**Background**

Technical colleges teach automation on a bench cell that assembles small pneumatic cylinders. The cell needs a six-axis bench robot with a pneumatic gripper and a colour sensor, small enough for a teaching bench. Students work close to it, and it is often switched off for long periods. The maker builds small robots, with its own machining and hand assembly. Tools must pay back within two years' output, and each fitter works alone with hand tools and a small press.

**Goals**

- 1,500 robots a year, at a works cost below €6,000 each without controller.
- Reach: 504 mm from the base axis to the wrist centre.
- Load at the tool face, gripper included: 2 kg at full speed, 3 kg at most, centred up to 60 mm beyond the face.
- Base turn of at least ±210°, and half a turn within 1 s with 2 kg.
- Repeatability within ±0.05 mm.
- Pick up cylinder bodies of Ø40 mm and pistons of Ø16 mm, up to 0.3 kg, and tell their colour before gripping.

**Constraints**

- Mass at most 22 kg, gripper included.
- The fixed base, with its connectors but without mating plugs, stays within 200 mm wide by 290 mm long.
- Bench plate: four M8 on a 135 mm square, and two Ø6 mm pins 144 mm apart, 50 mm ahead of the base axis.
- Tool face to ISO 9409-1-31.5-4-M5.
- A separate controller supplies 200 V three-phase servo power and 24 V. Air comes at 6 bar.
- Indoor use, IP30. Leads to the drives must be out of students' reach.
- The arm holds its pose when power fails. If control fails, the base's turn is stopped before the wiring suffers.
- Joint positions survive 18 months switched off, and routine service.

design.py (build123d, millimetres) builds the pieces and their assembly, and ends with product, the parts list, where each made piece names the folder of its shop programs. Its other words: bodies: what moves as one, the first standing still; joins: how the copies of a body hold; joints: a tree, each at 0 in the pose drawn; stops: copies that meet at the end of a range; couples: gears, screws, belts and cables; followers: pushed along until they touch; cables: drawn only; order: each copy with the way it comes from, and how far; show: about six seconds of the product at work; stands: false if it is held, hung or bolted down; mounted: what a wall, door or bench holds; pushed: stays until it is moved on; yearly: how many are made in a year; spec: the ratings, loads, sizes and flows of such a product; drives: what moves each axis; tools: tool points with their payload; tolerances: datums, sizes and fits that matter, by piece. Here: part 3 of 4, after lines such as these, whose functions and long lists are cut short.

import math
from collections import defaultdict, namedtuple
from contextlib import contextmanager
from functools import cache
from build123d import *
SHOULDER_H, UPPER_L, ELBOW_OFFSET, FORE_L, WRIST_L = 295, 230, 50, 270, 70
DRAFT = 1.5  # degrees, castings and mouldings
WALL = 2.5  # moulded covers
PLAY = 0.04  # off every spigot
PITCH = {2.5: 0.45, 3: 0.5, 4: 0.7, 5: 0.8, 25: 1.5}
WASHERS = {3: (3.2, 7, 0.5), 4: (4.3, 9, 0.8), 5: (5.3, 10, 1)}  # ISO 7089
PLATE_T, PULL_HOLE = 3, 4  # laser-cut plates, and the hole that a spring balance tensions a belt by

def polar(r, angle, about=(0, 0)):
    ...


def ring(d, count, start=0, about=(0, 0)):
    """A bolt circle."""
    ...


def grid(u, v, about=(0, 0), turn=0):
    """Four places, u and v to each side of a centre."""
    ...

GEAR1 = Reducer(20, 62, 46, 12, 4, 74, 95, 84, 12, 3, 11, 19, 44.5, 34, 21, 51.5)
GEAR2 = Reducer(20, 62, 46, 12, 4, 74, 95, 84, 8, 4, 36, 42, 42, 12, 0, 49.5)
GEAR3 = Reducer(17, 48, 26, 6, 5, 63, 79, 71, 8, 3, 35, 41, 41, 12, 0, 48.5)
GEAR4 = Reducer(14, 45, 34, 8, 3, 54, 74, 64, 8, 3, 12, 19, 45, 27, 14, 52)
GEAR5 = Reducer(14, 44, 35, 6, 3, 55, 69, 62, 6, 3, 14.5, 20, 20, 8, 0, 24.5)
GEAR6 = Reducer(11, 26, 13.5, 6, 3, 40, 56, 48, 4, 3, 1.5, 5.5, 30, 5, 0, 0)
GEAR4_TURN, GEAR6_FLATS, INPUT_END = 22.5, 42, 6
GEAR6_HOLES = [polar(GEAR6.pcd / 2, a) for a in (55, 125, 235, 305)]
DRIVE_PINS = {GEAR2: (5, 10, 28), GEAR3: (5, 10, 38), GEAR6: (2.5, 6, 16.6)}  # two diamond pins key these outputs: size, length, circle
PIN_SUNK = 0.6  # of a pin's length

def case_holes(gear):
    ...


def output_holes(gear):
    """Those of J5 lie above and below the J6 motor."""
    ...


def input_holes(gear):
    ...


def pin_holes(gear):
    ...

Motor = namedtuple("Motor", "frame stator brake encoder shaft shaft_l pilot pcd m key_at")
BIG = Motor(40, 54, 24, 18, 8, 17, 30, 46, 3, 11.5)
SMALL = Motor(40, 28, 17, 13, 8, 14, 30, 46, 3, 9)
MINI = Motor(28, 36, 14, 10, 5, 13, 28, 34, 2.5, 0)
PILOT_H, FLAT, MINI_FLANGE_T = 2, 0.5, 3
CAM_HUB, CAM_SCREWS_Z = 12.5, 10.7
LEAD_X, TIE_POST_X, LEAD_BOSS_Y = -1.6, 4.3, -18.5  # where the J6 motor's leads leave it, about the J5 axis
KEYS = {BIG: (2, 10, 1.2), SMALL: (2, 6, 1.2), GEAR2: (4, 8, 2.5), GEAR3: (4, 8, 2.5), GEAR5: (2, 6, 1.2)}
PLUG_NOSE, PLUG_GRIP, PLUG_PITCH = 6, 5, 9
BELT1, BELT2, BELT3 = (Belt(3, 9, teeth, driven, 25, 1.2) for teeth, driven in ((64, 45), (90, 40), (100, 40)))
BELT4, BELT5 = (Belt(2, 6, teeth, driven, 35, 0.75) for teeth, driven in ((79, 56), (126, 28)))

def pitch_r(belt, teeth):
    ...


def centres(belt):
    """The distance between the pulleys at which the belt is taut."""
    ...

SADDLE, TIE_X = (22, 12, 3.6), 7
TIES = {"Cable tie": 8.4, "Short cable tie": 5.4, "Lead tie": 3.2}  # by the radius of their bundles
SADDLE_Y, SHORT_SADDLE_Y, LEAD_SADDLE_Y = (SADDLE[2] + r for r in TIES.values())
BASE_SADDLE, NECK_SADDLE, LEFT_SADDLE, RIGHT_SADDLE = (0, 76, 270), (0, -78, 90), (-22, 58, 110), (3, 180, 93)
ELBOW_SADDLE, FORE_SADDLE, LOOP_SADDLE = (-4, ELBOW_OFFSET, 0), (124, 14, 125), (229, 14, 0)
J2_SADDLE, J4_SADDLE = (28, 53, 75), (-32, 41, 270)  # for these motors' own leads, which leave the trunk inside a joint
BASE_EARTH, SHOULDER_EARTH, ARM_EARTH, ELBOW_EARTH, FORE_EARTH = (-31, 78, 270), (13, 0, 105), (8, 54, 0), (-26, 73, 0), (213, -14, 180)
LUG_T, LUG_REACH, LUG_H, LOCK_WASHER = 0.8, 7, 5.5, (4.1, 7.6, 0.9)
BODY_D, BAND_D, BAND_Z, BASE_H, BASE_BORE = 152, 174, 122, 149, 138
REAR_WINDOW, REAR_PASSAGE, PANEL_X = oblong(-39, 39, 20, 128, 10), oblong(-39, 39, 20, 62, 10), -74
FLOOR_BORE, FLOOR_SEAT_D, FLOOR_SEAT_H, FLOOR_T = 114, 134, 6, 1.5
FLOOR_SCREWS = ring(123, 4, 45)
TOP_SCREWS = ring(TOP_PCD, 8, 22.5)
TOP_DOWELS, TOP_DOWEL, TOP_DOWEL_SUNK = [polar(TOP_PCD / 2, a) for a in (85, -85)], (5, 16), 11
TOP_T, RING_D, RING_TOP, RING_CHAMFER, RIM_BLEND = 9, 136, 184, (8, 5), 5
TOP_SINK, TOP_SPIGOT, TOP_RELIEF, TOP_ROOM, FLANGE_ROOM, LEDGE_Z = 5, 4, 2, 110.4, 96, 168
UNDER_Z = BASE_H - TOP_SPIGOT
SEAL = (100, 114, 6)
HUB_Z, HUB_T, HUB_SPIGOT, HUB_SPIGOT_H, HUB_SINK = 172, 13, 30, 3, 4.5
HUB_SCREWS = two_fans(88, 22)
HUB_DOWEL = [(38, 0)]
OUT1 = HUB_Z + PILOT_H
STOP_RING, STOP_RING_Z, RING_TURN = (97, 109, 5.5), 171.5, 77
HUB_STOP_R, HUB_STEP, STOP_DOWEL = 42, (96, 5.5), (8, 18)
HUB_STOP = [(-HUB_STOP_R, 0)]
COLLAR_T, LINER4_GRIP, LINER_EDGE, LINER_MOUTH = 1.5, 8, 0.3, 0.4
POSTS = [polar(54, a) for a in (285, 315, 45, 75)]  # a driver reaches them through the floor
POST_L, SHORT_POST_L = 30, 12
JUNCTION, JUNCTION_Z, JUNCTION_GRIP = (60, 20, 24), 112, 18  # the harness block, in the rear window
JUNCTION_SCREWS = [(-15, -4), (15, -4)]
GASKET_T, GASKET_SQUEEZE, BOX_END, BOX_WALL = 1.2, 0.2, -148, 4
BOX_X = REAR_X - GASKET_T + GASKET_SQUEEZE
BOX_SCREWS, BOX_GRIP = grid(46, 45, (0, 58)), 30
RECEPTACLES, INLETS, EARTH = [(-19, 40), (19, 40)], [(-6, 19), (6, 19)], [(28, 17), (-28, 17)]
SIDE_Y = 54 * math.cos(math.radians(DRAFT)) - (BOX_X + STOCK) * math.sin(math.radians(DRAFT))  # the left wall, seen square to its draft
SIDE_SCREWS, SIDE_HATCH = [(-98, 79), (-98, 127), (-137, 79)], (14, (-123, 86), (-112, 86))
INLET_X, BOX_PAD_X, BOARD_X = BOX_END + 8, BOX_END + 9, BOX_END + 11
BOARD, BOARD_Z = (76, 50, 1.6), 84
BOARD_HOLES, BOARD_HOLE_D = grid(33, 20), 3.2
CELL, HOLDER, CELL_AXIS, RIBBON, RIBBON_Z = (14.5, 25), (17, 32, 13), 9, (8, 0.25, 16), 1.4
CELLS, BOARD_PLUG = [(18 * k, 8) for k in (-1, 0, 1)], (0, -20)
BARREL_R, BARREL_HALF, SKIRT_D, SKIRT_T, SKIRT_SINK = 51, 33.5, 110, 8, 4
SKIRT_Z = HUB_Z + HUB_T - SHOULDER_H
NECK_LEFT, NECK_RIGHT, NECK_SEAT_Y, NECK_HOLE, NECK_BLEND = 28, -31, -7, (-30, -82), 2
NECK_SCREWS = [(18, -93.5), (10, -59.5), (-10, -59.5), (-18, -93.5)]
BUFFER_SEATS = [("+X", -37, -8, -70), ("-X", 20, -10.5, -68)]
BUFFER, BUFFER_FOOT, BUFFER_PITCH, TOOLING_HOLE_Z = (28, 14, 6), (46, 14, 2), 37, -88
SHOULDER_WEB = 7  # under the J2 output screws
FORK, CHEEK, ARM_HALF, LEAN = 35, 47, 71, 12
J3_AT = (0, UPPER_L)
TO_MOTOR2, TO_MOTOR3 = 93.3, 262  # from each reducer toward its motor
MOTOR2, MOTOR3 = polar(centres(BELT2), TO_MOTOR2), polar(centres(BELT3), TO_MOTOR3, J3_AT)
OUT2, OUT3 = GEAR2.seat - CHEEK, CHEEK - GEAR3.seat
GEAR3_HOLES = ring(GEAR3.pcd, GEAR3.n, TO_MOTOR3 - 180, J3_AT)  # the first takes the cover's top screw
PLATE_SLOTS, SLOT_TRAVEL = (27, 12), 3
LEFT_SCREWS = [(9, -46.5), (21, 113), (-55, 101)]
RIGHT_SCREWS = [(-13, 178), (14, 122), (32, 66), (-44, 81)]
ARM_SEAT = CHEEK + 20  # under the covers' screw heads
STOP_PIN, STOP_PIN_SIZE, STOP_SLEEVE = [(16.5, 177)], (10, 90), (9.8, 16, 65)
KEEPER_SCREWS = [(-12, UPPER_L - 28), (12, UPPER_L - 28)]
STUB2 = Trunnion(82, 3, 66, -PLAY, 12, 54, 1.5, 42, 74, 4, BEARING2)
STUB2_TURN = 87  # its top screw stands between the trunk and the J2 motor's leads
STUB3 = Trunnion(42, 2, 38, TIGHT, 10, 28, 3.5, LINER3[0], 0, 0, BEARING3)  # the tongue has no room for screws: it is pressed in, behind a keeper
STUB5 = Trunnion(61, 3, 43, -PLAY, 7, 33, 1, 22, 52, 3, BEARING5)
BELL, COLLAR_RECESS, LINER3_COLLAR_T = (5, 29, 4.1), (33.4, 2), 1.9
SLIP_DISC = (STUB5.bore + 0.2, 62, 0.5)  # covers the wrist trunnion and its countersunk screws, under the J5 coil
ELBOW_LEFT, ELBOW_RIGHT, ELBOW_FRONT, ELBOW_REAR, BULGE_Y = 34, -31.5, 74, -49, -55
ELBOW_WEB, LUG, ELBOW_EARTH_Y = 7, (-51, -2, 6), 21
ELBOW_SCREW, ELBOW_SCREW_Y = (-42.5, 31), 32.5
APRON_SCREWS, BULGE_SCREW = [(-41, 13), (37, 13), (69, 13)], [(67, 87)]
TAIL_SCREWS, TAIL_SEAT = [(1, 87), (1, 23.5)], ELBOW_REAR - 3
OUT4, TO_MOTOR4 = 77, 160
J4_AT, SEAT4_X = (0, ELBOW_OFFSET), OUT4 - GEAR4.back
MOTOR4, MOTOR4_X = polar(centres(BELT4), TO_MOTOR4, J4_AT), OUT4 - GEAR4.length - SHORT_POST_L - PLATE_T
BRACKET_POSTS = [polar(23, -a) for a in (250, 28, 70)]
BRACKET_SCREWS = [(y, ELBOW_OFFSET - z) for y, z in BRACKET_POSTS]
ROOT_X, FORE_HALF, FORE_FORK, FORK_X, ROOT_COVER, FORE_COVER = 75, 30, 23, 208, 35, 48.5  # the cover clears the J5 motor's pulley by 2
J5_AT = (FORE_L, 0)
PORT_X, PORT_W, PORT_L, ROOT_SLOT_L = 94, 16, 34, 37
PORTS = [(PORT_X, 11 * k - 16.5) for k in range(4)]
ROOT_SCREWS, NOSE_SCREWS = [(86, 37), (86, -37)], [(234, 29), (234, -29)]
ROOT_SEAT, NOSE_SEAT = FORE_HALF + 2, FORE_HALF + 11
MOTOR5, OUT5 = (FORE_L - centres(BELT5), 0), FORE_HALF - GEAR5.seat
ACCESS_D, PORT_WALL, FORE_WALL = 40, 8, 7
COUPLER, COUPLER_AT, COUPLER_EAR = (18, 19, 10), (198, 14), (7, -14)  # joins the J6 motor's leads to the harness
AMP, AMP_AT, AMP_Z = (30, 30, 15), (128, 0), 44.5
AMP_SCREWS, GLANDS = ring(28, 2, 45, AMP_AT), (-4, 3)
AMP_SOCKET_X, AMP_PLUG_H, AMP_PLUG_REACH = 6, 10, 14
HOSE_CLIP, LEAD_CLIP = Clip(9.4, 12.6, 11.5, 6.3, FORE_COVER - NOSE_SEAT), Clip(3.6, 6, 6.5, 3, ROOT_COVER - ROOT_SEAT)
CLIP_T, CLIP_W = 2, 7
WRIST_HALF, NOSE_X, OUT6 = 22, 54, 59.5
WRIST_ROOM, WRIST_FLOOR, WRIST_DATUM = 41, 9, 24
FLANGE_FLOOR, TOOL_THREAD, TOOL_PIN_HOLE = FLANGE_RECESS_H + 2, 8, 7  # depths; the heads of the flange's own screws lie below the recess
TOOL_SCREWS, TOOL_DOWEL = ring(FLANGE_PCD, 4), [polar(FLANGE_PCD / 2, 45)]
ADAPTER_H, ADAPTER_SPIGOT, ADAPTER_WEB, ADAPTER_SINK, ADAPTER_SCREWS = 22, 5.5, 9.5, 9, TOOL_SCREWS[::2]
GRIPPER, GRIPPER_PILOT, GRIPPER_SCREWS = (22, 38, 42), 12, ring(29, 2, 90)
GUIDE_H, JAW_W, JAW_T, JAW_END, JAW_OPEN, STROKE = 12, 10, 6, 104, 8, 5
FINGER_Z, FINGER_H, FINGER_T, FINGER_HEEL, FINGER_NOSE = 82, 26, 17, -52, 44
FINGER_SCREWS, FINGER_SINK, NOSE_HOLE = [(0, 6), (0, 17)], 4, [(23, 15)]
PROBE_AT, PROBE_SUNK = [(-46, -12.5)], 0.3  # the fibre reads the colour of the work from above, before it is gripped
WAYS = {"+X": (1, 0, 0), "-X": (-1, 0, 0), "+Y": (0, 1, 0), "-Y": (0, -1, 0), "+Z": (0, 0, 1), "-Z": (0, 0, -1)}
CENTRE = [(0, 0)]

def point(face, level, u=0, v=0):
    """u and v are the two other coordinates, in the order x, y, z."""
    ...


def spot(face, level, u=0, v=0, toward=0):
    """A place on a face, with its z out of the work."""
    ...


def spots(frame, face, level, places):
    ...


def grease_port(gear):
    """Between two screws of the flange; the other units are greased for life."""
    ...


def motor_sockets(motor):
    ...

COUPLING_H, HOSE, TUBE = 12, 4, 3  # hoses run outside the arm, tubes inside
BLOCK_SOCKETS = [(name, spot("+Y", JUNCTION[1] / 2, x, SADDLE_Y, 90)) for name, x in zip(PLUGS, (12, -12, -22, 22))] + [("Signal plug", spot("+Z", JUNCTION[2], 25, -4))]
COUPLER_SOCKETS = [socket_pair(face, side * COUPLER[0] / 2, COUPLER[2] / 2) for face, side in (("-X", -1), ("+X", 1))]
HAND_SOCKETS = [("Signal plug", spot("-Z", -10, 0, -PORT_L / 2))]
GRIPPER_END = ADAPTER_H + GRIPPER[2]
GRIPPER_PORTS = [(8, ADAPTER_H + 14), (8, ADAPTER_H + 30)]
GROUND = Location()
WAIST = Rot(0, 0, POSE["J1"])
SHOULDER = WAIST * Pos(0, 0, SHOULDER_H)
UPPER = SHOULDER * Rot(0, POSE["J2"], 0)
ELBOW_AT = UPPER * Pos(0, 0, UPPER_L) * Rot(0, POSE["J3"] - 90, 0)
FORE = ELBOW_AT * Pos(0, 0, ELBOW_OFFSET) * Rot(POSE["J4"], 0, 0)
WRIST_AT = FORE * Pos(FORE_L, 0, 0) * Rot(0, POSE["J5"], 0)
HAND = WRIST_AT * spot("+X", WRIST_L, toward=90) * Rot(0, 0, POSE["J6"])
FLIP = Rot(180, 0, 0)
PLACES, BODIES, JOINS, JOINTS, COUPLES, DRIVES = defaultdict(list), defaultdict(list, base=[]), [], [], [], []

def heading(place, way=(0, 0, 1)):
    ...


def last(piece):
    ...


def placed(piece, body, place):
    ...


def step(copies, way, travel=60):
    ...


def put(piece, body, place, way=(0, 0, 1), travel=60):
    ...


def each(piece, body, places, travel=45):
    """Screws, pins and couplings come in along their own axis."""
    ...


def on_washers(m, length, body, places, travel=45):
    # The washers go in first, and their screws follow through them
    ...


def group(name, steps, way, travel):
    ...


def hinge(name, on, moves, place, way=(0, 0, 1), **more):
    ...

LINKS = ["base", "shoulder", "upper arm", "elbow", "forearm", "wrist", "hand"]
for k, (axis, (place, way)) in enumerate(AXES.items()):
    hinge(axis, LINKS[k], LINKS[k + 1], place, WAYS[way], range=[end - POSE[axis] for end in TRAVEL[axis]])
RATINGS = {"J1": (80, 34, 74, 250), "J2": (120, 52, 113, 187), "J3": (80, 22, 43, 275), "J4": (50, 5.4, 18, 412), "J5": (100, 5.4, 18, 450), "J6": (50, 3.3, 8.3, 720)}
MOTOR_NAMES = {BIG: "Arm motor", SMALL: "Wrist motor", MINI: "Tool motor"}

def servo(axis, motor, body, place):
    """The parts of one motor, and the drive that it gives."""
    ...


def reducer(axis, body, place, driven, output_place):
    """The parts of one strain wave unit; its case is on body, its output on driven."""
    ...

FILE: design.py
def drive_pins(parts, gear, body, output_place):
    """The pilot centres the link, so both pins stand with their lands along the pin circle: they only key it.

    While they are pressed in, the unit is screwed by its output to a jig plate that guides them; its case hangs free, so its bearing takes no force.
    """
    (case, output, *rest), (d, length, _) = parts, DRIVE_PINS[gear]
    pins = each(f"Diamond pin {d}x{length}", body, spots(output_place, "-Z", PIN_SUNK * length, pin_holes(gear)), 15)
    JOINS.extend([pin, output, "press"] for pin in pins["put"])
    return [{"put": [output, case, *rest]}, pins]


PULLEYS = {}
DRIVEN_PULLEYS = {GEAR1: "Waist pulley", GEAR2: "Arm reducer pulley", GEAR3: "Arm reducer pulley", GEAR4: "Roll pulley", GEAR5: "Wrist reducer pulley"}


def keyed(piece, body, shaft, key_place, place, side=1):
    """The key carries the torque, and a set screw on the shaft's flat keeps the pulley from sliding."""
    key = put("Key {0}x{0}x{1}".format(*KEYS[shaft]), body, key_place * spot("-X", KEYS[shaft][2] - shaft.shaft / 2, toward=90), travel=5)
    return [key, put(piece, body, place, (0, 0, side), 30), each("Set screw M3x4", body, [place * spot("+X", shaft.shaft / 2 - FLAT + 4)], 15)]


def motor_steps(axis, motor, body, plate, plate_place, side=1, screws="Screw M3x8"):
    """A motor on its plate, with its pulley; the belt's loop is laid over that pulley's flange while it is still free."""
    place, gear, belt = STAGES[axis]
    key_place, belt_place = MOTORS[axis] * Rot(0, 0, ROTOR_TURN.get(axis, 0)) * Pos(0, 0, motor.key_at), place * Pos(0, 0, gear.belt_at)
    steps = [{"put": servo(axis, motor, body, MOTORS[axis])}, put(plate, body, plate_place), each(screws, body, spots(MOTORS[axis], "+Z", PLATE_T, ring(motor.pcd, 2, 45))),
             *keyed(f"{MOTOR_NAMES[motor]} pulley", f"{axis} rotor", motor, key_place, belt_place * Pos(centres(belt), 0, 0), side)]
    PULLEYS[axis] = steps[-2]["put"][0]
    return [*steps, {"put": [placed(f"{axis} belt", body, belt_place)], "in_place": "wound"}]


def driven_pulley(axis, body):
    """The reducer's pulley, which has no flange and slides into the slack belt, and its grease nipple."""
    place, gear, belt = STAGES[axis]
    piece, shaft, middle = DRIVEN_PULLEYS[gear], f"{axis} input", place * Pos(0, 0, gear.belt_at)
    if gear.bore:
        steps = [put(piece, shaft, middle), each(f"Screw M3x{10 if gear is GEAR1 else 8}", shaft, spots(middle, "+Z", belt.width / 2 + 0.5, input_holes(gear)))]
    else:
        steps = keyed(piece, shaft, gear, middle, middle)
    COUPLES.append({"follows": f"{axis} rotor", "drive": shaft, "between": [PULLEYS[axis], last(piece)], "belt": f"{axis} belt-1"})
    return steps + [each("Grease nipple", body, [p], 15) for p in spots(place, "+Z", gear.length, grease_port(gear))]


def plug_in(body, frame, sockets, host):
    steps = [put(name, body, frame * place, travel=PLUG_NOSE + 1) for name, place in sockets]
    JOINS.extend([*s["put"], host, "press"] for s in steps)  # pushed in by hand, and held by its contacts and latch
    return steps


def motor_plugs(axis, motor, body):
    return plug_in(body, ENCODERS[axis], motor_sockets(motor), last(f"{MOTOR_NAMES[motor]} encoder"))


def side_motor(axis, motor, body):
    """A motor on its sliding plate, put in from the belt's side; it is drawn back and screwed down once both pulleys are in the belt."""
    place = MOTORS[axis]
    return [*group(f"{axis} motor", motor_steps(axis, motor, body, "Motor plate", place), heading(place), 130), *driven_pulley(axis, body),
            *on_washers(4, 10, body, spots(place, "+Z", PLATE_T, grid(*PLATE_SLOTS))), *motor_plugs(axis, motor, body)]


def support(name, stub, fork, inner_link, place):
    """A ball bearing pressed on its hollow trunnion; the two go in and come out together. z points into the joint."""
    seat = place * Pos(0, 0, stub.pilot_l + stub.neck_l)
    rings = [placed(f"{name} bearing outer ring", inner_link, seat), placed(f"{name} bearing inner ring", fork, seat)]
    JOINS.append([rings[1], f"{name} trunnion-1", "press"])
    return group(f"{name} support", [put(f"{name} trunnion", fork, place), step(rings, heading(place))], heading(place, BELOW), 60)


def tie_down(body, place, tie="Cable tie"):
    steps = [put("Tie saddle", body, place), each("Button screw M4x8", body, [place * Pos(0, 0, 1.2)], 60), {"put": [placed(tie, body, place)], "in_place": "tied"}]
    JOINS.append([*steps[2]["put"], *steps[0]["put"], "linked"])
    return steps


def earth(body, link=None):
    """A lug on bare metal, under a spring washer."""
    place = LUGS[link or body]
    return [put("Earth lug", body, place, travel=80), put("Spring washer M4", body, place * Pos(0, 0, LUG_T), travel=80),
            each("Button screw M4x8", body, [place * Pos(0, 0, LUG_T + LOCK_WASHER[2])], 80)]


STAGES = {"J1": (spot("-Z", OUT1), GEAR1, BELT1),
          "J2": (UPPER * spot("-Y", OUT2, toward=TO_MOTOR2), GEAR2, BELT2),
          "J3": (UPPER * spot("+Y", OUT3, *J3_AT, TO_MOTOR3), GEAR3, BELT3),
          "J4": (ELBOW_AT * spot("-X", OUT4, *J4_AT, TO_MOTOR4), GEAR4, BELT4),
          "J5": (FORE * spot("+Y", OUT5, *J5_AT, 180), GEAR5, BELT5)}
PLATE1_Z = UNDER_Z - POST_L - PLATE_T
GEAR6_AT = WRIST_AT * spot("-X", OUT6)
MOTORS = {"J1": Pos(centres(BELT1), 0, PLATE1_Z),
          "J2": UPPER * spot("-Y", -CHEEK, *MOTOR2, LEAN + 180),
          "J3": UPPER * spot("+Y", CHEEK, *MOTOR3, LEAN),
          "J4": ELBOW_AT * spot("+X", MOTOR4_X, *MOTOR4, 180),
          "J5": FORE * spot("+Y", FORE_HALF, *MOTOR5, 90),
          "J6": GEAR6_AT * Pos(0, 0, GEAR6.length) * FLIP}
ENCODERS = MOTORS | {"J5": FORE * spot("+Y", FORE_HALF, *MOTOR5)}
ROTOR_TURN = {"J2": TO_MOTOR2 - LEAN - 180, "J3": LEAN - TO_MOTOR3, "J4": TO_MOTOR4 - 180, "J5": -90}  # brings each flat under its set screw

BOARD_AT, BLOCK_AT = spot("+X", BOARD_X, 0, BOARD_Z), spot("-X", PANEL_X, 0, JUNCTION_Z)
LUGS = {"box": spot("+X", BOX_PAD_X + 1, *EARTH[1]),
        "base": spot("-X", PANEL_X - 1, *BASE_EARTH),
        "shoulder": SHOULDER * spot("+Y", OUT2 + SHOULDER_WEB, *SHOULDER_EARTH),
        "upper arm": UPPER * spot("+Y", CHEEK, *ARM_EARTH),
        "elbow": ELBOW_AT * spot("-Y", ELBOW_EARTH_Y, *ELBOW_EARTH),
        "forearm": FORE * spot("-Y", -FORE_HALF, *FORE_EARTH)}
LEAD_SADDLES = {"upper arm": UPPER * spot("+Y", CHEEK, *J2_SADDLE), "elbow": ELBOW_AT * spot("-Y", LEAD_SADDLE_Y, *J4_SADDLE)}
FORE_SADDLE_AT = FORE * spot("-Y", FORE_HALF - FORE_WALL, *FORE_SADDLE)
SOCKET_AT, COUPLER_PLACE = spots(FORE, "-Y", -FORE_HALF, [(PORT_X, 0), COUPLER_AT])
AMP_PLACE = FORE * Pos(*AMP_AT, AMP_Z)
RIGHT_CLIP, LEFT_CLIP = FORE * spot("-Y", -FORE_COVER, *NOSE_SCREWS[0], 90), FORE * spot("+Y", FORE_COVER, *NOSE_SCREWS[0], 200)
ROOT_CLIP = FORE * spot("-Y", -ROOT_COVER, *ROOT_SCREWS[0], -40)
FINGER_AT = [HAND * Pos(0, side * JAW_OPEN, FINGER_Z) for side in (-1, 1)]
LEFT, RIGHT, ABOVE, BELOW, AHEAD, BEHIND = (WAYS[k] for k in ("+Y", "-Y", "+Z", "-Z", "+X", "-X"))


def waist_steps():
    gear, hub = STAGES["J1"][0], WAIST * Pos(0, 0, HUB_Z)
    JOINS.extend([piece, host, "press"] for host, pieces in (("Waist hub-1", ("Waist liner-1", "Dowel 5x10-1", "Waist stop pin-1")), ("Base top-1", ("Waist seal-1",)), ("Base-1", ("Dowel 5x16-1", "Dowel 5x16-2"))) for piece in pieces)
    hinge("stop ring", "base", "stop ring", Pos(0, 0, STOP_RING_Z), range=[-RING_TURN, RING_TURN])
    # Both pins are pressed into the hub on the bench, so that no press force passes through the reducer's bearing
    bench = [put("Waist hub", "shoulder", hub), each("Dowel 5x10", "shoulder", spots(hub, "+Z", HUB_T - 6, HUB_DOWEL)),
             each("Waist stop pin", "shoulder", spots(hub, "-Z", HUB_T, HUB_STOP))]
    drive = [put("Base top", "base", GROUND),
             step(reducer("J1", "base", gear, "shoulder", WAIST * spot("-Z", OUT1)), ABOVE),
             each("Screw M3x16", "base", spots(gear, "-Z", GEAR1.seat, case_holes(GEAR1))),
             put("Stop buffer", "base", GROUND),
             put("Stop ring", "stop ring", GROUND),
             put("Waist seal", "base", Pos(0, 0, RING_TOP - SEAL[2])),
             *group("hub", bench, ABOVE, 60),
             each("Screw M4x12", "shoulder", spots(hub, "+Z", HUB_T - HUB_SINK, output_holes(GEAR1))),
             put("Waist liner", "shoulder", hub * Pos(0, 0, HUB_T + HUB_SPIGOT_H + COLLAR_T) * FLIP, BELOW, 90),
             each("Standoff", "base", spots(GROUND, "-Z", UNDER_Z, POSTS)),
             *group("J1 motor", motor_steps("J1", BIG, "base", "Waist motor plate", Pos(0, 0, PLATE1_Z), -1, "Button screw M3x8"), BELOW, 60),
             *driven_pulley("J1", "base"),
             *on_washers(4, 10, "base", spots(GROUND, "-Z", PLATE1_Z, POSTS)),
             *motor_plugs("J1", BIG, "base")]
    return [{"put": [placed("Base", "base", GROUND)]}, each("Dowel 5x16", "base", spots(GROUND, "+Z", BASE_H - TOP_DOWEL_SUNK, TOP_DOWELS)),
            *group("waist drive", drive, ABOVE, 170),
            each("Screw M5x12", "base", spots(GROUND, "+Z", BASE_H + TOP_T - TOP_SINK, TOP_SCREWS))]


def buffer_steps():
    steps = []
    for face, slant, level, z in BUFFER_SEATS:
        place = SHOULDER * Rot(0, slant, 0) * spot(face, level, 0, z)
        steps += [step([placed(part, "shoulder", place) for part in ("Buffer foot", "Buffer")], heading(place), 30),
                  each("Button screw M3x8", "shoulder", spots(place, "+Z", BUFFER_FOOT[2], ring(BUFFER_PITCH, 2)))]
    return steps


def shoulder_steps():
    gear, output, stub = STAGES["J2"][0], SHOULDER * spot("-Y", OUT2), UPPER * spot("-Y", CHEEK, toward=STUB2_TURN)
    return [put("Shoulder", "shoulder", SHOULDER),
            each("Screw M5x12", "shoulder", spots(SHOULDER, "+Z", SKIRT_Z + SKIRT_T - SKIRT_SINK, HUB_SCREWS)),
            *buffer_steps(),
            *tie_down("shoulder", SHOULDER * spot("+Y", NECK_SEAT_Y, *NECK_SADDLE)),
            put("Upper arm", "upper arm", UPPER, ABOVE, 130),
            *group("J2 reducer", drive_pins(reducer("J2", "upper arm", gear, "shoulder", output), GEAR2, "shoulder", output), heading(gear), 60),
            each("Screw M4x12", "upper arm", spots(gear, "+Z", GEAR2.length, case_holes(GEAR2))),
            each("Screw M4x12", "shoulder", spots(SHOULDER, "+Y", OUT2 + SHOULDER_WEB, output_holes(GEAR2)), 90),
            *earth("shoulder"),
            *support("Shoulder", STUB2, "upper arm", "shoulder", stub),
            each("Screw M4x10", "upper arm", spots(stub, "-Z", -STUB2.flange_t, ring(STUB2.pcd, 4))),
            *earth("upper arm"),
            *tie_down("upper arm", UPPER * spot("+Y", CHEEK, *LEFT_SADDLE)), *tie_down("upper arm", UPPER * spot("-Y", -CHEEK, *RIGHT_SADDLE)),
            *tie_down("upper arm", LEAD_SADDLES["upper arm"], "Lead tie"),
            *side_motor("J2", BIG, "upper arm")]


def elbow_steps():
    gear, output, roll = STAGES["J3"][0], ELBOW_AT * spot("+Y", OUT3), ELBOW_AT * spot("-X", OUT4, *J4_AT)
    JOINS.extend([["Stop pin-1", "Upper arm-1", "press"], ["Stop sleeve-1", "Stop pin-1", "press"], ["Elbow trunnion-1", "Upper arm-1", "press"], ["Elbow liner-1", "Elbow trunnion-1", "press"]])
    unit = reducer("J4", "elbow", STAGES["J4"][0], "forearm", FORE * spot("-X", OUT4))
    PLACES["J4 reducer case"] = [roll]
    return [step([placed("Stop sleeve", "upper arm", UPPER * spot("-Y", FORK, *STOP_PIN[0]))], heading(UPPER, AHEAD)),
            each("Stop pin", "upper arm", spots(UPPER, "-Y", CHEEK, STOP_PIN), 110),
            step([placed("Elbow", "elbow", ELBOW_AT)], heading(UPPER), 130),
            *group("J3 reducer", drive_pins(reducer("J3", "upper arm", gear, "elbow", output), GEAR3, "elbow", output), heading(gear), 60),
            each("Screw M3x12", "upper arm", spots(UPPER, "+Y", OUT3 + GEAR3.length, GEAR3_HOLES[1:])),
            *on_washers(5, 16, "elbow", spots(ELBOW_AT, "-Y", OUT3 - ELBOW_WEB, output_holes(GEAR3)), 90),
            *support("Elbow", STUB3, "upper arm", "elbow", UPPER * spot("+Y", STUB3.flange_t - CHEEK, *J3_AT)),
            put("Elbow liner", "upper arm", UPPER * spot("+Y", COLLAR_RECESS[1] - LINER3_COLLAR_T - BELL[2] - CHEEK, *J3_AT), BELOW),
            put("Trunnion keeper", "upper arm", UPPER * spot("-Y", -CHEEK)),
            each("Screw M4x10", "upper arm", spots(UPPER, "-Y", -CHEEK - PLATE_T, KEEPER_SCREWS)),
            *side_motor("J3", BIG, "upper arm"),
            *earth("elbow"),
            *tie_down("elbow", ELBOW_AT * spot("-Y", SHORT_SADDLE_Y, *ELBOW_SADDLE), "Short cable tie"),
            *tie_down("elbow", LEAD_SADDLES["elbow"], "Lead tie"),
            # The J4 motor comes in by the side window with its belt, and the reducer's pulley then enters the belt from the front
            {"group": "J4 motor", "steps": motor_steps("J4", SMALL, "elbow", "Roll motor bracket", ELBOW_AT * spot("+X", MOTOR4_X), -1) + motor_plugs("J4", SMALL, "elbow")},
            {"put": ["@J4 motor"], "path": [heading(ELBOW_AT, way) for way in ((0, 0, 6), (0, -80, 0))]},
            *group("J4 reducer", [{"put": unit}, *driven_pulley("J4", "elbow"), each("Short standoff", "elbow", spots(roll, "+Z", GEAR4.length, BRACKET_POSTS))], heading(ELBOW_AT, AHEAD), 70),
            each("Screw M3x14", "elbow", spots(roll, "-Z", GEAR4.seat, case_holes(GEAR4))),
            *on_washers(3, 10, "elbow", spots(ELBOW_AT, "-X", MOTOR4_X, BRACKET_SCREWS), 90)]


def forearm_steps():
    gear = STAGES["J5"][0]
    JOINS.extend([["Forearm liner-1", "Forearm-1", "press"], ["Access plug-1", "Forearm-1", "snap"]])
    bench = [put("Forearm", "forearm", FORE), put("Forearm liner", "forearm", FORE * spot("-X", OUT4 + LINER4_GRIP))]
    return [*group("forearm", bench, heading(FORE, AHEAD), 70),
            # In service an angled key reaches the root screws through the hand socket's slot, with the wrist left in place
            each("Screw M3x14", "forearm", spots(FORE, "+X", PORT_X - PORT_W / 2, output_holes(GEAR4)), 250),
            put("Access plug", "forearm", FORE * spot("+X", FORK_X), travel=120),
            each("Inner air coupling", "forearm", spots(FORE, "-Y", FORE_HALF - PORT_WALL, PORTS[2:]), 70),
            each("Air coupling", "forearm", spots(FORE, "+Y", FORE_HALF, PORTS)),
            *tie_down("forearm", FORE_SADDLE_AT, "Short cable tie"),
            step([placed("Wrist housing", "wrist", WRIST_AT)], heading(FORE, AHEAD), 100),
            step(reducer("J5", "forearm", gear, "wrist", WRIST_AT * spot("+Y", OUT5)), heading(gear)),
            each("Screw M3x12", "forearm", spots(gear, "+Z", GEAR5.length, case_holes(GEAR5))),
            each("Screw M3x12", "wrist", spots(WRIST_AT, "-Y", WRIST_FLOOR, output_holes(GEAR5)), 70),
            *side_motor("J5", SMALL, "forearm")]


def tool_steps():
    motor, output, stub = MOTORS["J6"], HAND * spot("-Z", OUT6 - WRIST_L), FORE * spot("+Y", -FORE_HALF, *J5_AT, 45)
    unit = [placed("J6 reducer case", "wrist", GEAR6_AT), placed("J6 reducer output", "hand", output)]
    # The wave generator is locked on the motor's shaft in the open, and goes into the cup with it
    cam = [{"put": servo("J6", MINI, "wrist", motor)}, put("J6 wave generator", "J6 rotor", motor),
           *[each("Set screw M3x4", "J6 rotor", [motor * spot(face, MINI.shaft / 2 - flat + 4, 0, CAM_SCREWS_Z)], 10) for face, flat in (("+X", FLAT), ("+Y", 0))]]
    bench = [*drive_pins(unit, GEAR6, "hand", output), *group("J6 motor", cam, heading(GEAR6_AT), 30),
             each("Screw M2.5x8", "wrist", spots(GEAR6_AT, "+Z", GEAR6.length + MINI_FLANGE_T, ring(MINI.pcd, 2, 90)), 70)]
    COUPLES.append({"follows": "J6 rotor", "drive": "J6", "ratio": -RATINGS["J6"][0], "between": ["J6 wave generator-1", unit[1]], "unit": True})
    JOINS.extend([["Cable bush-1", "Wrist trunnion-1", "snap"], ["Post tie-1", "Short standoff-4", "tie"]])
    return [*group("J6 drive", bench, heading(HAND), 110),
            each("Screw M3x10", "wrist", spots(WRIST_AT, "+X", OUT6 - GEAR6.seat, GEAR6_HOLES)),
            *support("Wrist", STUB5, "forearm", "wrist", stub),
            each("Countersunk screw M3x8", "forearm", spots(stub, "-Z", -STUB5.flange_t, ring(STUB5.pcd, 4))),
            put("Slip disc", "forearm", stub * spot("-Z", -STUB5.flange_t)),
            put("Cable bush", "forearm", stub * spot("-Z", -STUB5.flange_t - SLIP_DISC[2])),
            put("Short standoff", "wrist", WRIST_AT * spot("-Y", LEAD_BOSS_Y, TIE_POST_X, 0, 30)),
            {"put": [placed("Post tie", "wrist", WRIST_AT * spot("-Y", LEAD_BOSS_Y - SHORT_POST_L + 3))], "in_place": "tied"},
            put("Lead coupler", "forearm", COUPLER_PLACE),
            each("Screw M3x8", "forearm", spots(COUPLER_PLACE, "+Z", 2, [COUPLER_EAR])),
            *plug_in("forearm", COUPLER_PLACE, COUPLER_SOCKETS[0] + COUPLER_SOCKETS[1], "Lead coupler-1"),
            *earth("forearm"),
            *tie_down("forearm", FORE * spot("-Y", -FORE_HALF, *LOOP_SADDLE), "Lead tie"),
            put("Tool flange", "hand", HAND),
            each("Button screw M3x8", "hand", spots(HAND, "+Z", -FLANGE_FLOOR, output_holes(GEAR6)))]


def wiring_steps():
    holders, side = [BOARD_AT * Pos(*p, BOARD[2]) for p in CELLS], Rot(0, 0, DRAFT)
    board = [put("Battery board", "base", BOARD_AT), each("Cell holder", "base", holders), each("Pull ribbon", "base", [holder * Pos(0, 0, RIBBON_Z) for holder in holders])]
    for k in range(1, len(CELLS) + 1):
        JOINS.extend([[f"Cell holder-{k}", "Battery board-1", "solder"], [f"Backup cell-{k}", f"Cell holder-{k}", "snap"], [f"Pull ribbon-{k}", f"Cell holder-{k}", "glue"]])
    box = [put("Connector box", "base", GROUND),
           put("Power receptacle", "base", spot("-X", BOX_END, *RECEPTACLES[0])),
           put("Signal receptacle", "base", spot("-X", BOX_END, *RECEPTACLES[1])),
           each("Air coupling", "base", spots(GROUND, "-X", BOX_END, INLETS)),
           each("Inner air coupling", "base", spots(GROUND, "+X", INLET_X, INLETS), 70),
           each("Spring washer M4", "base", spots(GROUND, "-X", BOX_END, EARTH[:1])),
           each("Button screw M4x8", "base", spots(GROUND, "-X", BOX_END - LOCK_WASHER[2], EARTH[:1])),
           *earth("base", "box"),
           *group("board", board, AHEAD, 70),
           each("Screw M3x8", "base", spots(BOARD_AT, "+Z", BOARD[2], BOARD_HOLES), 70),
           step([placed("Backup cell", "base", holder * spot("-Y", 0, 0, CELL_AXIS)) for holder in holders], AHEAD),
           put("Box side plate", "base", side * spot("-Y", SIDE_Y + FLOOR_T), BELOW),
           each("Button screw M3x6", "base", spots(side, "+Y", SIDE_Y + FLOOR_T, SIDE_SCREWS))]
    under = FLOOR_SEAT_H - FLOOR_T
    return [put("Harness block", "base", BLOCK_AT),
            each("Screw M3x25", "base", spots(BLOCK_AT, "+Z", JUNCTION_GRIP, JUNCTION_SCREWS)),
            *tie_down("base", spot("-X", PANEL_X, *BASE_SADDLE)),
            *earth("base"),
            *plug_in("base", BLOCK_AT, BLOCK_SOCKETS, "Harness block-1"),
            put("Bottom plate", "base", Pos(0, 0, under), BELOW),
            each("Screw M4x10", "base", spots(GROUND, "-Z", under, FLOOR_SCREWS)),
            put("Box gasket", "base", spot("+X", BOX_X), BELOW),
            *group("connector box", box, BEHIND, 60),
            each("Screw M4x40", "base", spots(GROUND, "-X", BOX_X - BOX_GRIP, BOX_SCREWS), 80)]


def cover_steps():
    steps = [step([placed("Shoulder cover", "shoulder", SHOULDER)], heading(SHOULDER, AHEAD), 80),
             each("Screw M3x8", "shoulder", spots(SHOULDER, "+Y", NECK_LEFT + 2, NECK_SCREWS)),
             each("Button screw M3x6", "elbow", spots(ELBOW_AT, "+Y", ELBOW_SCREW_Y, [ELBOW_SCREW])),
             put("Elbow rear cover", "elbow", ELBOW_AT, BEHIND),
             each("Screw M3x8", "elbow", spots(ELBOW_AT, "-X", TAIL_SEAT, TAIL_SCREWS)),
             put("Elbow side cover", "elbow", ELBOW_AT, RIGHT),
             each("Countersunk screw M3x8", "elbow", spots(ELBOW_AT, "-Y", ELBOW_RIGHT - WALL, APRON_SCREWS)),
             each("Screw M3x8", "elbow", spots(ELBOW_AT, "-Y", ELBOW_RIGHT - WALL, BULGE_SCREW)),
             put("Left arm cover", "upper arm", UPPER, LEFT),
             each("Screw M3x25", "upper arm", spots(UPPER, "+Y", ARM_SEAT, LEFT_SCREWS + GEAR3_HOLES[:1])),
             put("Right arm cover", "upper arm", UPPER, RIGHT),
             each("Screw M3x25", "upper arm", spots(UPPER, "-Y", -ARM_SEAT, RIGHT_SCREWS)),
             *group("hand socket", [put("Hand socket", "forearm", SOCKET_AT), *plug_in("forearm", SOCKET_AT, HAND_SOCKETS, "Hand socket-1")], heading(SOCKET_AT), 40)]
    for side, root_screws, nose_screws in ((FORE, ROOT_SCREWS, NOSE_SCREWS[1:]), (FORE * FLIP, ROOT_SCREWS[:1], NOSE_SCREWS[:1])):
        steps += [put("Forearm cover", "forearm", side, LEFT),
                  each("Screw M3x8", "forearm", spots(side, "+Y", ROOT_SEAT, root_screws)),
                  each("Screw M3x16", "forearm", spots(side, "+Y", NOSE_SEAT, nose_screws))]
    return steps


def clip_on(piece, screw_l, place):
    return [put(piece, "forearm", place), each(f"Screw M3x{screw_l}", "forearm", [place * Pos(0, 0, CLIP_T)])]


def hand_steps():
    jaws = {"left jaw": HAND * Rot(0, 0, 180), "right jaw": HAND}
    unit = [placed("Gripper body", "hand", HAND), placed("Gripper guide", "hand", HAND)]
    fingers = []
    for (body, place), piece, at, way in zip(jaws.items(), ("Sensor finger", "Plain finger"), FINGER_AT, (WAYS["-Y"], WAYS["+Y"])):
        unit.append(placed("Gripper jaw", body, place))
        JOINTS.append({"name": body, "type": "slide", "on": "hand", "moves": body, "at": list((place * Pos(0, JAW_OPEN, GRIPPER_END + 5)).position), "axis": heading(place, RIGHT), "range": [0, STROKE]})
        # One piston moves both jaws together through a wedge; each jaw is listed with its half of that drive
        DRIVES.append({"joint": body, "by": [unit[1], unit[-1]], "rated": 50, "peak": 55, "speed": 100})
        fingers += [put(piece, body, at, way), each("Screw M3x12", body, spots(place * Pos(0, JAW_OPEN, FINGER_Z), "+Y", FINGER_T - FINGER_SINK, FINGER_SCREWS))]
    bench = [{"put": unit}, put("Gripper adapter", "hand", HAND, BELOW), each("Screw M4x20", "hand", spots(HAND, "-Z", ADAPTER_SINK, GRIPPER_SCREWS))]
    pin = each("Dowel 5x10", "hand", spots(HAND, "-Z", 6, TOOL_DOWEL))
    JOINS.append([*pin["put"], "Gripper adapter-1", "press"])
    JOINS.append(["Hand plug-1", "Hand socket-1", "press"])  # pushed in by hand, and held by its contacts and latch
    return [*group("gripper", [*bench, pin], heading(HAND), 30),
            each("Screw M5x16", "hand", spots(HAND, "+Z", ADAPTER_WEB, ADAPTER_SCREWS), 90),
            each("Air coupling", "hand", spots(HAND, "+X", GRIPPER[0] / 2, GRIPPER_PORTS)),
            *fingers,
            put("Fibre head", "left jaw", FINGER_AT[0] * spot("-Z", 0, *PROBE_AT[0]), travel=30),
            step([placed("Amplifier", "forearm", AMP_PLACE), placed("Amplifier plug", "forearm", AMP_PLACE * spot("-Y", -AMP[1] / 2, AMP_SOCKET_X, AMP[2] / 2))], heading(FORE)),
            each("Screw M3x20", "forearm", spots(FORE, "+Z", AMP_Z + AMP[2], AMP_SCREWS)),
            put("Hand plug", "forearm", SOCKET_AT * Pos(0, -10, 0)),
            *clip_on("Hose clip", 25, RIGHT_CLIP), *clip_on("Hose clip", 25, LEFT_CLIP), *clip_on("Lead clip", 14, ROOT_CLIP)]


# The harness is drawn in from the base, one lead at a time; its ties are set open, and closed before the covers go on
# The five leads that cross J4 pass its liner as crimped contacts in a 4 mm sleeve, and get their plug housings in the forearm; the earth lugs are crimped on last
ORDER = [*waist_steps(), *shoulder_steps(), *elbow_steps(), *forearm_steps(), *tool_steps(), *wiring_steps(), *cover_steps(), *hand_steps()]


# Cables and hoses; a route is a list of corners, each on its link

FRAMES = dict(zip(LINKS, (GROUND, SHOULDER, UPPER, ELBOW_AT, FORE, WRIST_AT, HAND)))
BLUE, BLACK, GREY, GREEN = "#2a6fd0 plastic", "black rubber", "#77797c plastic", "#7fb82e plastic"


def on(body, *corners, frame=None):
    return [(body, ((FRAMES[body] if frame is None else frame) * Pos(*c)).position) for c in corners]


def strand(route, r, angle):
    """One cable of a bundle, laid beside the bundle's middle line."""
    ways = [(b[1] - a[1]).normalized() for a, b in zip(route, route[1:])]
    offset, corners = ways[0].cross(Vector(0, 1, 0)).normalized().rotate(Axis((0, 0, 0), ways[0]), angle) * r, []
    for (body, at), before, after in zip(route, ways[:1] + ways, ways + ways[-1:]):
        offset -= before * (offset.dot(before + after) / before.dot(before + after))
        corners.append((body, at + offset))
    return corners

def cable(d, finish, route, widest=5):
    """Every corner is rounded as widely as its two legs allow, up to so many diameters."""
    legs = [b[1] - a[1] for a, b in zip(route, route[1:])]
    ways = [leg.normalized() for leg in legs]
    bends = [0, *[math.tan(math.radians(a.get_angle(b) / 2)) for a, b in zip(ways, ways[1:])], 0]
    radii = [0.96 * leg.length / (a + b) for leg, a, b in zip(legs, bends, bends[1:])]
    through = [(*route[0], ways[0])]
    for k, (body, at) in enumerate(route[1:-1]):
        reach = min(*radii[k:k + 2], widest * d) * bends[k + 1]
        arc = [(body, at - ways[k] * reach, ways[k]), (body, at + ways[k + 1] * reach, ways[k + 1])]
        through += arc if reach > 0.01 else arc[:1]
    return {"d": d, "finish": finish, "through": [[body, list(at), list(way)] for body, at, way in through + [(*route[-1], ways[-1])]]}


def to_plug(body, frame, socket, lead=12):
    return on(body, (0, 0, PLUG_GRIP + lead), (0, 0, PLUG_GRIP), frame=frame * socket[1])


def to_motor(axis, motor, body, k, lead=12):
    return to_plug(body, ENCODERS[axis], motor_sockets(motor)[k], lead)


def through_tie(body, across, way=1, lift=0):
    """A motor's two leads lie side by side in the tie on its link, and an earth wire on top of them."""
    return on(body, *[(TIE_X + way * along, across, LEAD_SADDLE_Y + lift) for along in (-9, 9)], frame=LEAD_SADDLES[body])


def through_clip(place, size, *alongs):
    return on("forearm", *[(size.reach, along, size.axis) for along in alongs], frame=place)


def to_lug(body, lead=10, link=None):
    return on(body, (LUG_REACH, 0, LUG_H + lead), (LUG_REACH, 0, LUG_H), frame=LUGS[link or body])


# The harness is of loose, greased, fine-stranded ETFE cores for 600 V, with no jacket to wring; each group is drawn as one cable:
# six of 0.35 mm2 to an arm motor (three phases, earth, brake), six of 0.2 mm2 to a wrist motor and to the hand socket,
# a screened lead of five 0.08 mm2 to each encoder, and an earth wire of 1.5 mm2 from link to link
ARM_LEAD, THIN_LEAD, EARTH_WIRE = 3.3, 2.8, 2.2
# All leads and earth wires that cross J1 to J4 are of torsion grade (copper-alloy strands of 0.05, served screens), ordered for 1000 degrees a metre each way
# Every lead and earth wire is tied on both sides of each joint that it crosses, so that nothing flexes at a plug or lug.
# The ties of J1 to J4 are closed with the joint at its origin, J1 at 0; between them the trunk twists over 300, 175, 140 and 210 mm.
# The trunk fills 36%, 24% and 49% of the liners in J1, J3 and J4
TRUNK_X, NECK_Y = PANEL_X - SADDLE_Y, NECK_SEAT_Y + SADDLE_Y
# Between the J4 liner and the forearm's tie the trunk hangs in a free service loop, which swings with the roll and gives the leads their slack.
# Both ties are closed on marks on the harness, with J4 at 0
SERVICE_LOOP = [*on("forearm", (92, 0, 0), (125, -12, -21), (137, -7, -26), (148, 3, -19), (146, 12, -7)),
                *on("forearm", *[(TIE_X + along, 0, SHORT_SADDLE_Y) for along in (-5, 9)], frame=FORE_SADDLE_AT)]
TRUNK = [*on("base", (TRUNK_X, 0, JUNCTION_Z - JUNCTION[1] / 2), (TRUNK_X, 0, 36), (0, 0, 36)),
         *on("shoulder", (0, 0, -103), (0, NECK_Y, -89), (0, NECK_Y, -64), (0, 9.5, -48), (0, 9.5, -6)),
         *on("upper arm", (1.5, 59, -6), (-36, 59, 96), (-36, 25, 96), (-44, -25, 127), (-44, -61.5, 127), (5, -60.5, 160), (0, -59, UPPER_L)),
         *on("elbow", (0, -11, 0), (-24, 0, ELBOW_OFFSET)),
         *SERVICE_LOOP,
         *on("forearm", (106, -3, 28), (110, -16, 26), (125, -20, 20))]
# Radius and angle in the bundle, for each motor its power lead and its encoder lead
LAY = {"J2": [(6.2, 100), (6.4, 140)], "J3": [(6.5, 10), (6.4, 50)], "J4": [(6.4, 255), (6.4, 300)], "J5": [(3.7, 22), (3.7, 72)], "J6": [(3.7, 122), (3.7, 172)],
       "hand": [(3.7, 222)], "air": [(3.6, 275), (3.6, 330)], "earth": [(6.2, 195)]}
STRANDS = {name: [strand(TRUNK, *place) for place in places] for name, places in LAY.items()}
# The earth wire across J2 turns back below the neck's tie, runs in the trunk, and leaves it beyond the left cheek's tie
J2_EARTH = [*on("shoulder", (17, 10, -45), (21, 6, -87), (6, 6, -87)), *STRANDS["earth"][0][5:9], *on("upper arm", (-25, 62, 82), (-4, 62, 82))]
# Across J5 the leads lie in a flat coil between the slip disc and the right cover, tied to the forearm at one end and to the motor's post at the other
COIL_Y, COIL_R = -40, 27
COIL = [*on("forearm", (228, -FORE_HALF - LEAD_SADDLE_Y, 14), (241, -FORE_HALF - LEAD_SADDLE_Y, 14)),
        *on("forearm", *[(x, COIL_Y, z) for x, z in (polar(COIL_R, a, J5_AT) for a in (115, 65, 15, -35, -93))]),
        *on("wrist", (LEAD_X, COIL_Y, 0), (LEAD_X, LEAD_BOSS_Y, 0))]
CABLES = []
for k, (d, side) in enumerate(((ARM_LEAD, 1), (THIN_LEAD, -1))):
    CABLES += [cable(d, BLACK, to_plug("base", BLOCK_AT, BLOCK_SOCKETS[k], 6)[::-1] + on("base", (TRUNK_X, 15 * side, 75), (TRUNK_X, 15 * side, 28), (-30, 13 * side, 28)) + to_motor("J1", BIG, "base", k, 25)),
               cable(d, BLACK, STRANDS["J2"][k][:9] + through_tie("upper arm", 1.55 * side) + to_motor("J2", BIG, "upper arm", k, 16)),
               cable(d, BLACK, STRANDS["J3"][k][:12] + to_motor("J3", BIG, "upper arm", k, 15)),
               cable(THIN_LEAD, BLACK, STRANDS["J4"][k][:16] + through_tie("elbow", 1.55 * side, -1) + to_motor("J4", SMALL, "elbow", k, 13 + side)),
               cable(THIN_LEAD, BLACK, STRANDS["J5"][k] + on("forearm", (134 - 5 * side, -17, 18 - 4 * side)) + to_motor("J5", SMALL, "forearm", k)),
               cable(THIN_LEAD, BLACK, STRANDS["J6"][k] + to_plug("forearm", COUPLER_PLACE, COUPLER_SOCKETS[0][k], 38)),
               cable(THIN_LEAD, BLACK, to_plug("forearm", COUPLER_PLACE, COUPLER_SOCKETS[1][k], 4)[::-1] + strand(COIL, 1.6, 90 + 60 * side))]
PORT_Y = FORE_HALF - PORT_WALL - COUPLING_H
CABLES.append(cable(THIN_LEAD, BLACK, STRANDS["hand"][0][:-3] + on("forearm", (100, -1, 17), (99, 18, -16)) + to_plug("forearm", SOCKET_AT, HAND_SOCKETS[0], 15)))
# Each lead and tube of the connector box lies in a loop, so that the box draws back 70 mm and bares the cells and the harness block's plugs
for side, (y, z), socket, inlet, tube, (x, port) in zip((-1, 1), RECEPTACLES, BLOCK_SOCKETS[2:], INLETS, STRANDS["air"], PORTS[2:]):
    CABLES += [cable(8, BLACK, on("base", (BOX_END + 14, y, z), (-115, y, z), (-75, side * 29, 32), (14, side * 38, 32), (14, side * 38, 98), (-36, side * 28, 98), (-36, side * 23, 48)) + to_plug("base", BLOCK_AT, socket, 49)),
               cable(TUBE, BLUE, on("base", (INLET_X + COUPLING_H, *inlet), (-112, *inlet), (-114, side * 4, 96), (TRUNK_X, side * 3, 96)) + tube[1:-2]
                     + on("forearm", (x, -1 - 2 * side, port), (x, PORT_Y, port)))]
CABLES.append(cable(3, "red plastic", on("base", (*BOARD_PLUG, BOARD[2]), (*BOARD_PLUG, 16), frame=BOARD_AT) + on("base", (-104, 0, 16), (-104, 30, 16), (-115, 31, 80)) + to_plug("base", BLOCK_AT, BLOCK_SOCKETS[4])))
CABLES += [cable(EARTH_WIRE, GREEN, route) for route in (
    on("base", (BOX_END + 14, -21, 34), (BOX_END + 26, -21, 34)) + to_lug("base", link="box"),
    to_lug("base", link="box")[::-1] + on("base", (-112, -32, 40), (-120, -33, 100), (-102, -33, 100)) + to_lug("base", 20),
    to_lug("base", 16)[::-1] + on("base", (-96, -20, 86), (TRUNK_X, 0, 86)) + TRUNK[1:7] + to_lug("shoulder"),
    to_lug("shoulder")[::-1] + J2_EARTH + to_lug("upper arm"),
    to_lug("upper arm")[::-1] + on("upper arm", (-15, 59, 40)) + TRUNK[9:16] + through_tie("elbow", 0, -1, 2) + to_lug("elbow", 14),
    to_lug("elbow", 14)[::-1] + TRUNK[16:] + on("forearm", (148, -42.5, FORE_EARTH[1])) + to_lug("forearm", 7.2),
    to_lug("forearm", 7.2)[::-1] + on("forearm", (215, -41, 14)) + strand(COIL, 1.6, 270))]

# Outside, two hoses and the twin fibre run from a clip on the left cover, across the forearm in a spiral wrap, to a clip on the right cover.
# They and the amplifier's lead are drawn in close and clipped, so that they pass upper arm and shoulder by 5 over all of J3 and J4
# From the right clip to the gripper they hang in a loop with one loose turn, which allows all of J5 and a whole turn of J6 each way
DRESS = [*through_clip(LEFT_CLIP, HOSE_CLIP, -30, 0, 26),
         *on("forearm", (170, 12, 64), (150, -26, 58)),
         *through_clip(RIGHT_CLIP, HOSE_CLIP, 44, 0, -16),
         *on("forearm", (FORE_L + 12, -FORE_COVER - HOSE_CLIP.axis, 19)),
         *on("wrist", (62, -63, 64)),
         *on("hand", (106, 76, 68), (53, 26, 68), (54, 22, 7), (102, 56, 7), (106, 52, 84), (60, 6, 52))]
for k, ((x, z), port) in enumerate(zip(PORTS[2:], GRIPPER_PORTS)):
    CABLES.append(cable(HOSE, BLUE, on("forearm", (x, FORE_HALF + COUPLING_H, z), (x, 57, z), (165, 54, z - 9)) + strand(DRESS, 2.35, 120 - 120 * k)
                        + on("hand", (38, *port), (GRIPPER[0] / 2 + COUPLING_H, *port)), 18))
for gland, side in zip(GLANDS, (1, -1)):  # light out, and light back
    x, y = PROBE_AT[0][0], PROBE_AT[0][1] + 0.75 * side
    CABLES.append(cable(1.5, BLACK, on("forearm", (AMP[0] / 2 + 6, gland, AMP[2] / 2), (42 + side, gland, AMP[2] / 2), frame=AMP_PLACE)
                        + on("forearm", (166 + side, 54, 46), (172 + side, 60, side - 2)) + strand(DRESS, 2.6, 240 - 18 * side)
                        + on("hand", (30, side - 30, 30), (-20, side - 32, 14)) + on("left jaw", (x, y, -48), (x, y, -9), frame=FINGER_AT[0]), 48))
CABLES += [cable(9, BLUE, through_clip(LEFT_CLIP, HOSE_CLIP, -CLIP_W) + DRESS[1:], 8),
           cable(3.5, GREY, on("forearm", (PORT_X, -FORE_HALF - 16, -10), (PORT_X, -59, -10), (81, -55, 8)) + through_clip(ROOT_CLIP, LEAD_CLIP, -14, 0, 15)
                 + on("forearm", *[(AMP_SOCKET_X - AMP_PLUG_REACH - lead, -AMP[1] / 2 - AMP_PLUG_H, AMP[2] / 2) for lead in (10, 0)], frame=AMP_PLACE), 4.5)]

# What each piece is

PAINT = "#d9d8cc paint"


def made(name, material, finish):
    return {name: {"folder": name.lower().replace(" ", "_"), "material": material, "finish": finish}}


def threads(m, z0, z1, places, male=False, axis="Z"):
    return [{"male": male, "d": m, "pitch": PITCH[m], "from": list(point(axis, z0, *p)), "to": list(point(axis, z1, *p))} for p in places]


def unit(sold_as, material, finish, grams, tapped_holes=None, **more):
    return {"bought": sold_as, "material": material, "finish": finish, "grams": grams, **({"threads": tapped_holes} if tapped_holes else {}), **more}


def reducer_pieces(axis, gear, kind, grams):
    sold_as = f"strain wave reducer, {kind} {gear.size}, {RATINGS[axis][0]} to 1, sealed, with crossed roller bearing"
    end = gear.length + INPUT_END
    in_case = threads(3, gear.length, gear.length - 4.2, grease_port(gear)) + threads(3, gear.length, gear.length - 7, BRACKET_POSTS * (gear is GEAR4))
    in_input = threads(3, end, end - 4.5, input_holes(gear) * bool(gear.bore))
    if gear is GEAR6:
        in_case = threads(MINI.m, gear.length, gear.length - 6, ring(MINI.pcd, 2, 90))
        in_input = [hole for way in "XY" for hole in threads(3, MINI.shaft / 2, CAM_HUB / 2, [(0, CAM_SCREWS_Z)], axis=way)]
    return {f"{axis} reducer case": unit(sold_as, "alloy steel", "grey steel", grams[0], in_case),
            f"{axis} reducer output": unit(sold_as, "bearing steel", "bright steel", grams[1], threads(gear.out_m, 0, 2 * gear.out_m, output_holes(gear))),
            f"{axis} wave generator": unit(sold_as, "alloy steel", "bright steel", grams[2], in_input)}


def motor_pieces(motor, sold_as, grams):
    holes = threads(3, LEAD_BOSS_Y, LEAD_BOSS_Y + 7, [(0, TIE_POST_X + GEAR6.length - OUT6)], axis="X") if motor is MINI else threads(motor.m, 0, -7, ring(motor.pcd, 2, 45))
    parts = [("stator", "steel and copper", "black paint", holes), ("rotor", "steel", "bright steel", None), ("encoder", "PBT-GF30", "dark grey plastic", None),
             ("brake", "steel", "blackened steel", None)]
    return {f"{MOTOR_NAMES[motor]} {part}": unit(sold_as, material, finish, g, tapped_holes) for (part, material, finish, tapped_holes), g in zip(parts, grams)}


def pulley_piece(belt, shaft, grams):
    teeth, form = (belt.driver, "flanged") if isinstance(shaft, Motor) else (belt.driven, "plain")
    sold_as = f"timing pulley, {belt.pitch} mm pitch, {teeth} teeth, {belt.width} mm belt, {form}, bore {shaft.shaft}, " + ("keyway" if shaft in KEYS else "six bolt holes")
    return unit(sold_as, "aluminium 6061", "aluminium", grams, threads(3, shaft.shaft / 2, pitch_r(belt, teeth), CENTRE * (shaft in KEYS), axis="X"))


def standoff_piece(m, across, length, grams):
    holes = threads(m, 0, -2 * m, CENTRE, True) + threads(m, length, length - 2.5 * m, CENTRE)
    return unit(f"male-female hexagon standoff M{m} x {length} + {2 * m}, {across} across flats, steel", "steel", "zinc steel", grams, holes)


PIECES = {}
for name in ("Base", "Base top", "Connector box", "Shoulder", "Upper arm", "Elbow", "Forearm", "Wrist housing"):
    PIECES |= made(name, "aluminium A356", PAINT)
for name in ("Shoulder cover", "Left arm cover", "Right arm cover", "Elbow side cover", "Elbow rear cover", "Forearm cover"):
    PIECES |= made(name, "PC-ABS V0", "#d9d8cc plastic")
for name in ("Waist hub", "Shoulder trunnion", "Elbow trunnion", "Wrist trunnion", "Tool flange"):
    PIECES |= made(name, "steel C45", "nickel" if name == "Tool flange" else "blackened steel")
for name in ("Bottom plate", "Waist motor plate", "Motor plate", "Roll motor bracket", "Trunnion keeper"):
    PIECES |= made(name, "mild steel S235", "zinc steel")
for name in ("Gripper adapter", "Sensor finger", "Plain finger"):
    PIECES |= made(name, "aluminium 6061-T6", "aluminium")
for name in ("Waist liner", "Elbow liner", "Forearm liner"):
    PIECES |= made(name, "acetal (POM)", "white plastic")
PIECES |= made("Box gasket", "rubber NBR", "black rubber") | made("Battery board", "FR4", "green plastic") | made("Box side plate", "mild steel S235", "dark grey paint")
PIECES |= made("Stop ring", "alloy steel 42CrMo4", "blackened steel") | made("Stop buffer", "TPU", "black rubber") | made("Slip disc", "PET", "white plastic")
PIECES |= made("Stop sleeve", "TPU", "black rubber")
PIECES |= reducer_pieces("J1", GEAR1, "hollow unit", (938, 276, 120)) | reducer_pieces("J2", GEAR2, "high-torque cup unit", (600, 380, 120))
PIECES |= reducer_pieces("J3", GEAR3, "cup unit", (470, 220, 90)) | reducer_pieces("J4", GEAR4, "hollow unit", (483, 142, 74))
PIECES |= reducer_pieces("J5", GEAR5, "flat unit", (220, 100, 40)) | reducer_pieces("J6", GEAR6, "miniature cup unit", (150, 50, 20))
PIECES |= motor_pieces(BIG, "AC servo motor 200 V 150 W, 0.48 N m, 6000 rpm at most, 40 flange, with 24 V spring brake and absolute encoder", (430, 100, 45, 190))
PIECES |= motor_pieces(SMALL, "AC servo motor 200 V 50 W, 0.16 N m, 6000 rpm at most, 40 flange, with 24 V spring brake and absolute encoder", (210, 55, 35, 130))
PIECES |= motor_pieces(MINI, "AC servo motor 200 V 30 W, 0.095 N m, 6000 rpm at most, 28 frame, with 24 V spring brake, absolute encoder and plug leads", (95, 25, 12, 30))
for axis, (_, _, belt) in STAGES.items():
    PIECES[f"{axis} belt"] = unit(f"timing belt round-tooth {belt.pitch} mm, {belt.width} wide, endless, {belt.pitch * belt.teeth} long, {belt.teeth} teeth", "rubber", "black rubber", round(belt.teeth * belt.pitch**2 * belt.width / 1400, 1), flexible=True)
# Every screw has a nylon locking patch, except the earth screws, which have spring washers; those on the reducers are class 12.9
STANDARDS = {"Screw": "ISO4762", "Set screw": "ISO4026", "Countersunk screw": "ISO10642", "Button screw": "ISO7380"}
for name in PLACES:
    kind, _, size = name.rpartition(" ")
    if kind in STANDARDS:
        PIECES[name] = {"bought": f"{STANDARDS[kind]} {size}", "finish": "nickel"}
for part in ("outer ring", "inner ring"):
    PIECES[f"Shoulder bearing {part}"] = unit("sealed ball bearing 6810, 50 x 65 x 7", "bearing steel", "ground steel", 26)
    PIECES[f"Elbow bearing {part}"] = {"bought": "BEARING 6805"}
    PIECES[f"Wrist bearing {part}"] = unit("sealed ball bearing 6806, 30 x 42 x 7", "bearing steel", "ground steel", 13)
GRIPPER_NAME, AMP_NAME = "pneumatic parallel gripper, 16 mm cylinder, 5 mm stroke a jaw, 6 bar", "fibre-optic sensor amplifier 24 V 0.6 W, 30 x 30 x 15, with M8 plug"
BUFFER_NAME = "stop buffer, polyurethane 90 Shore A, 28 x 14 x 6, bonded on a steel foot"
PIECES |= {
    "Arm motor pulley": pulley_piece(BELT1, BIG, 12),
    "Wrist motor pulley": pulley_piece(BELT4, SMALL, 7),
    "Waist pulley": pulley_piece(BELT1, GEAR1, 19),
    "Arm reducer pulley": pulley_piece(BELT2, GEAR2, 24),
    "Roll pulley": pulley_piece(BELT4, GEAR4, 11),
    "Wrist reducer pulley": pulley_piece(BELT5, GEAR5, 3),
    **{f"Key {b}x{b}x{length}": unit(f"parallel key DIN6885 A {b} x {b} x {length}, steel C45", "steel", "bright steel", round(b * b * length / 140, 1)) for b, length, _ in KEYS.values()},
    **{f"Washer M{m}": {"bought": f"ISO7089 M{m}"} for m in WASHERS},
    **{f"Dowel {size}": {"bought": f"ISO2338 {size}"} for size in ("5x10", "5x16")},
    **{f"Diamond pin {d}x{length}": unit(f"diamond locating pin {d} m6 x {length}, head {d - PLAY / 2:g}, steel, hardened and ground", "hardened steel, 60 HRC", "ground steel", round(d * d * length / 190, 1)) for d, length, _ in DRIVE_PINS.values()},
    "Spring washer M4": unit("spring lock washer M4, DIN 127 B, 4.1 x 7.6 x 0.9", "spring steel", "zinc steel", 0.2),
    "Stop pin": unit("hardened dowel pin {} m6 x {}, steel, ISO 8734".format(*STOP_PIN_SIZE), "hardened steel, 60 HRC", "ground steel", 55),
    "Waist stop pin": unit("hardened dowel pin {} m6 x {}, steel, ISO 8734".format(*STOP_DOWEL), "hardened steel, 60 HRC", "ground steel", 7),
    "Grease nipple": unit("grease nipple M3, straight", "steel", "zinc steel", 0.5, threads(3, 0, -3, CENTRE, True)),
    "Tie saddle": unit("screw-on cable tie mount, M4", "PA6", "white plastic", 1),
    **{name: unit("cable tie 2.5 x 100", "PA6", "white plastic", 0.3) for name in (*TIES, "Post tie")},
    "Cable bush": unit("snap-in cable bush (grommet) 22 mm", "PA6", "black plastic", 2),
    "Earth lug": unit("ring terminal M4, right-angle, crimped, 2 x 1.5 mm2", "copper", "tin", 1),
    "Waist seal": unit("rotary shaft seal 100 x 114 x 6, type A, nbr", "rubber", "black rubber", 20),
    "Standoff": standoff_piece(4, 7, POST_L, 10),
    "Short standoff": standoff_piece(3, 5.5, SHORT_POST_L, 2.4),
    "Buffer": unit(BUFFER_NAME, "TPU", "black rubber", 3),
    "Buffer foot": unit(BUFFER_NAME, "steel", "zinc steel", 10),
    "Air coupling": unit("push-in pneumatic fitting M5, 4 mm tube, round body, 10 bar", "brass", "nickel", 3, threads(5, 0, -3.5, CENTRE, True)),
    "Inner air coupling": unit("push-in pneumatic fitting M5, 3 mm tube, round body, 10 bar", "brass", "nickel", 3, threads(5, 0, -3.5, CENTRE, True)),
    "Power receptacle": unit("circular panel connector M23, 23 pins, 250 V, 7 A, M25 x 1.5 mount", "brass", "nickel", 55, threads(25, 0, -8, CENTRE, True)),
    "Signal receptacle": unit("circular panel connector M23, 26 pins, 60 V, 2 A, M25 x 1.5 mount", "brass", "nickel", 55, threads(25, 0, -8, CENTRE, True)),
    "Harness block": unit("multipole harness connector block with five sockets, 250 V, 7 A", "PBT-GF30 V0", "white plastic", 35),
    "Lead coupler": unit("connector block, 6 + 6 poles, socket to socket, 250 V, 5 A", "PBT-GF30 V0", "white plastic", 4),
    "Power plug": unit("cable plug, 6 poles, 250 V, 5 A, latching, with snap-in crimp contacts", "PBT-GF30 V0", "white plastic", 1),
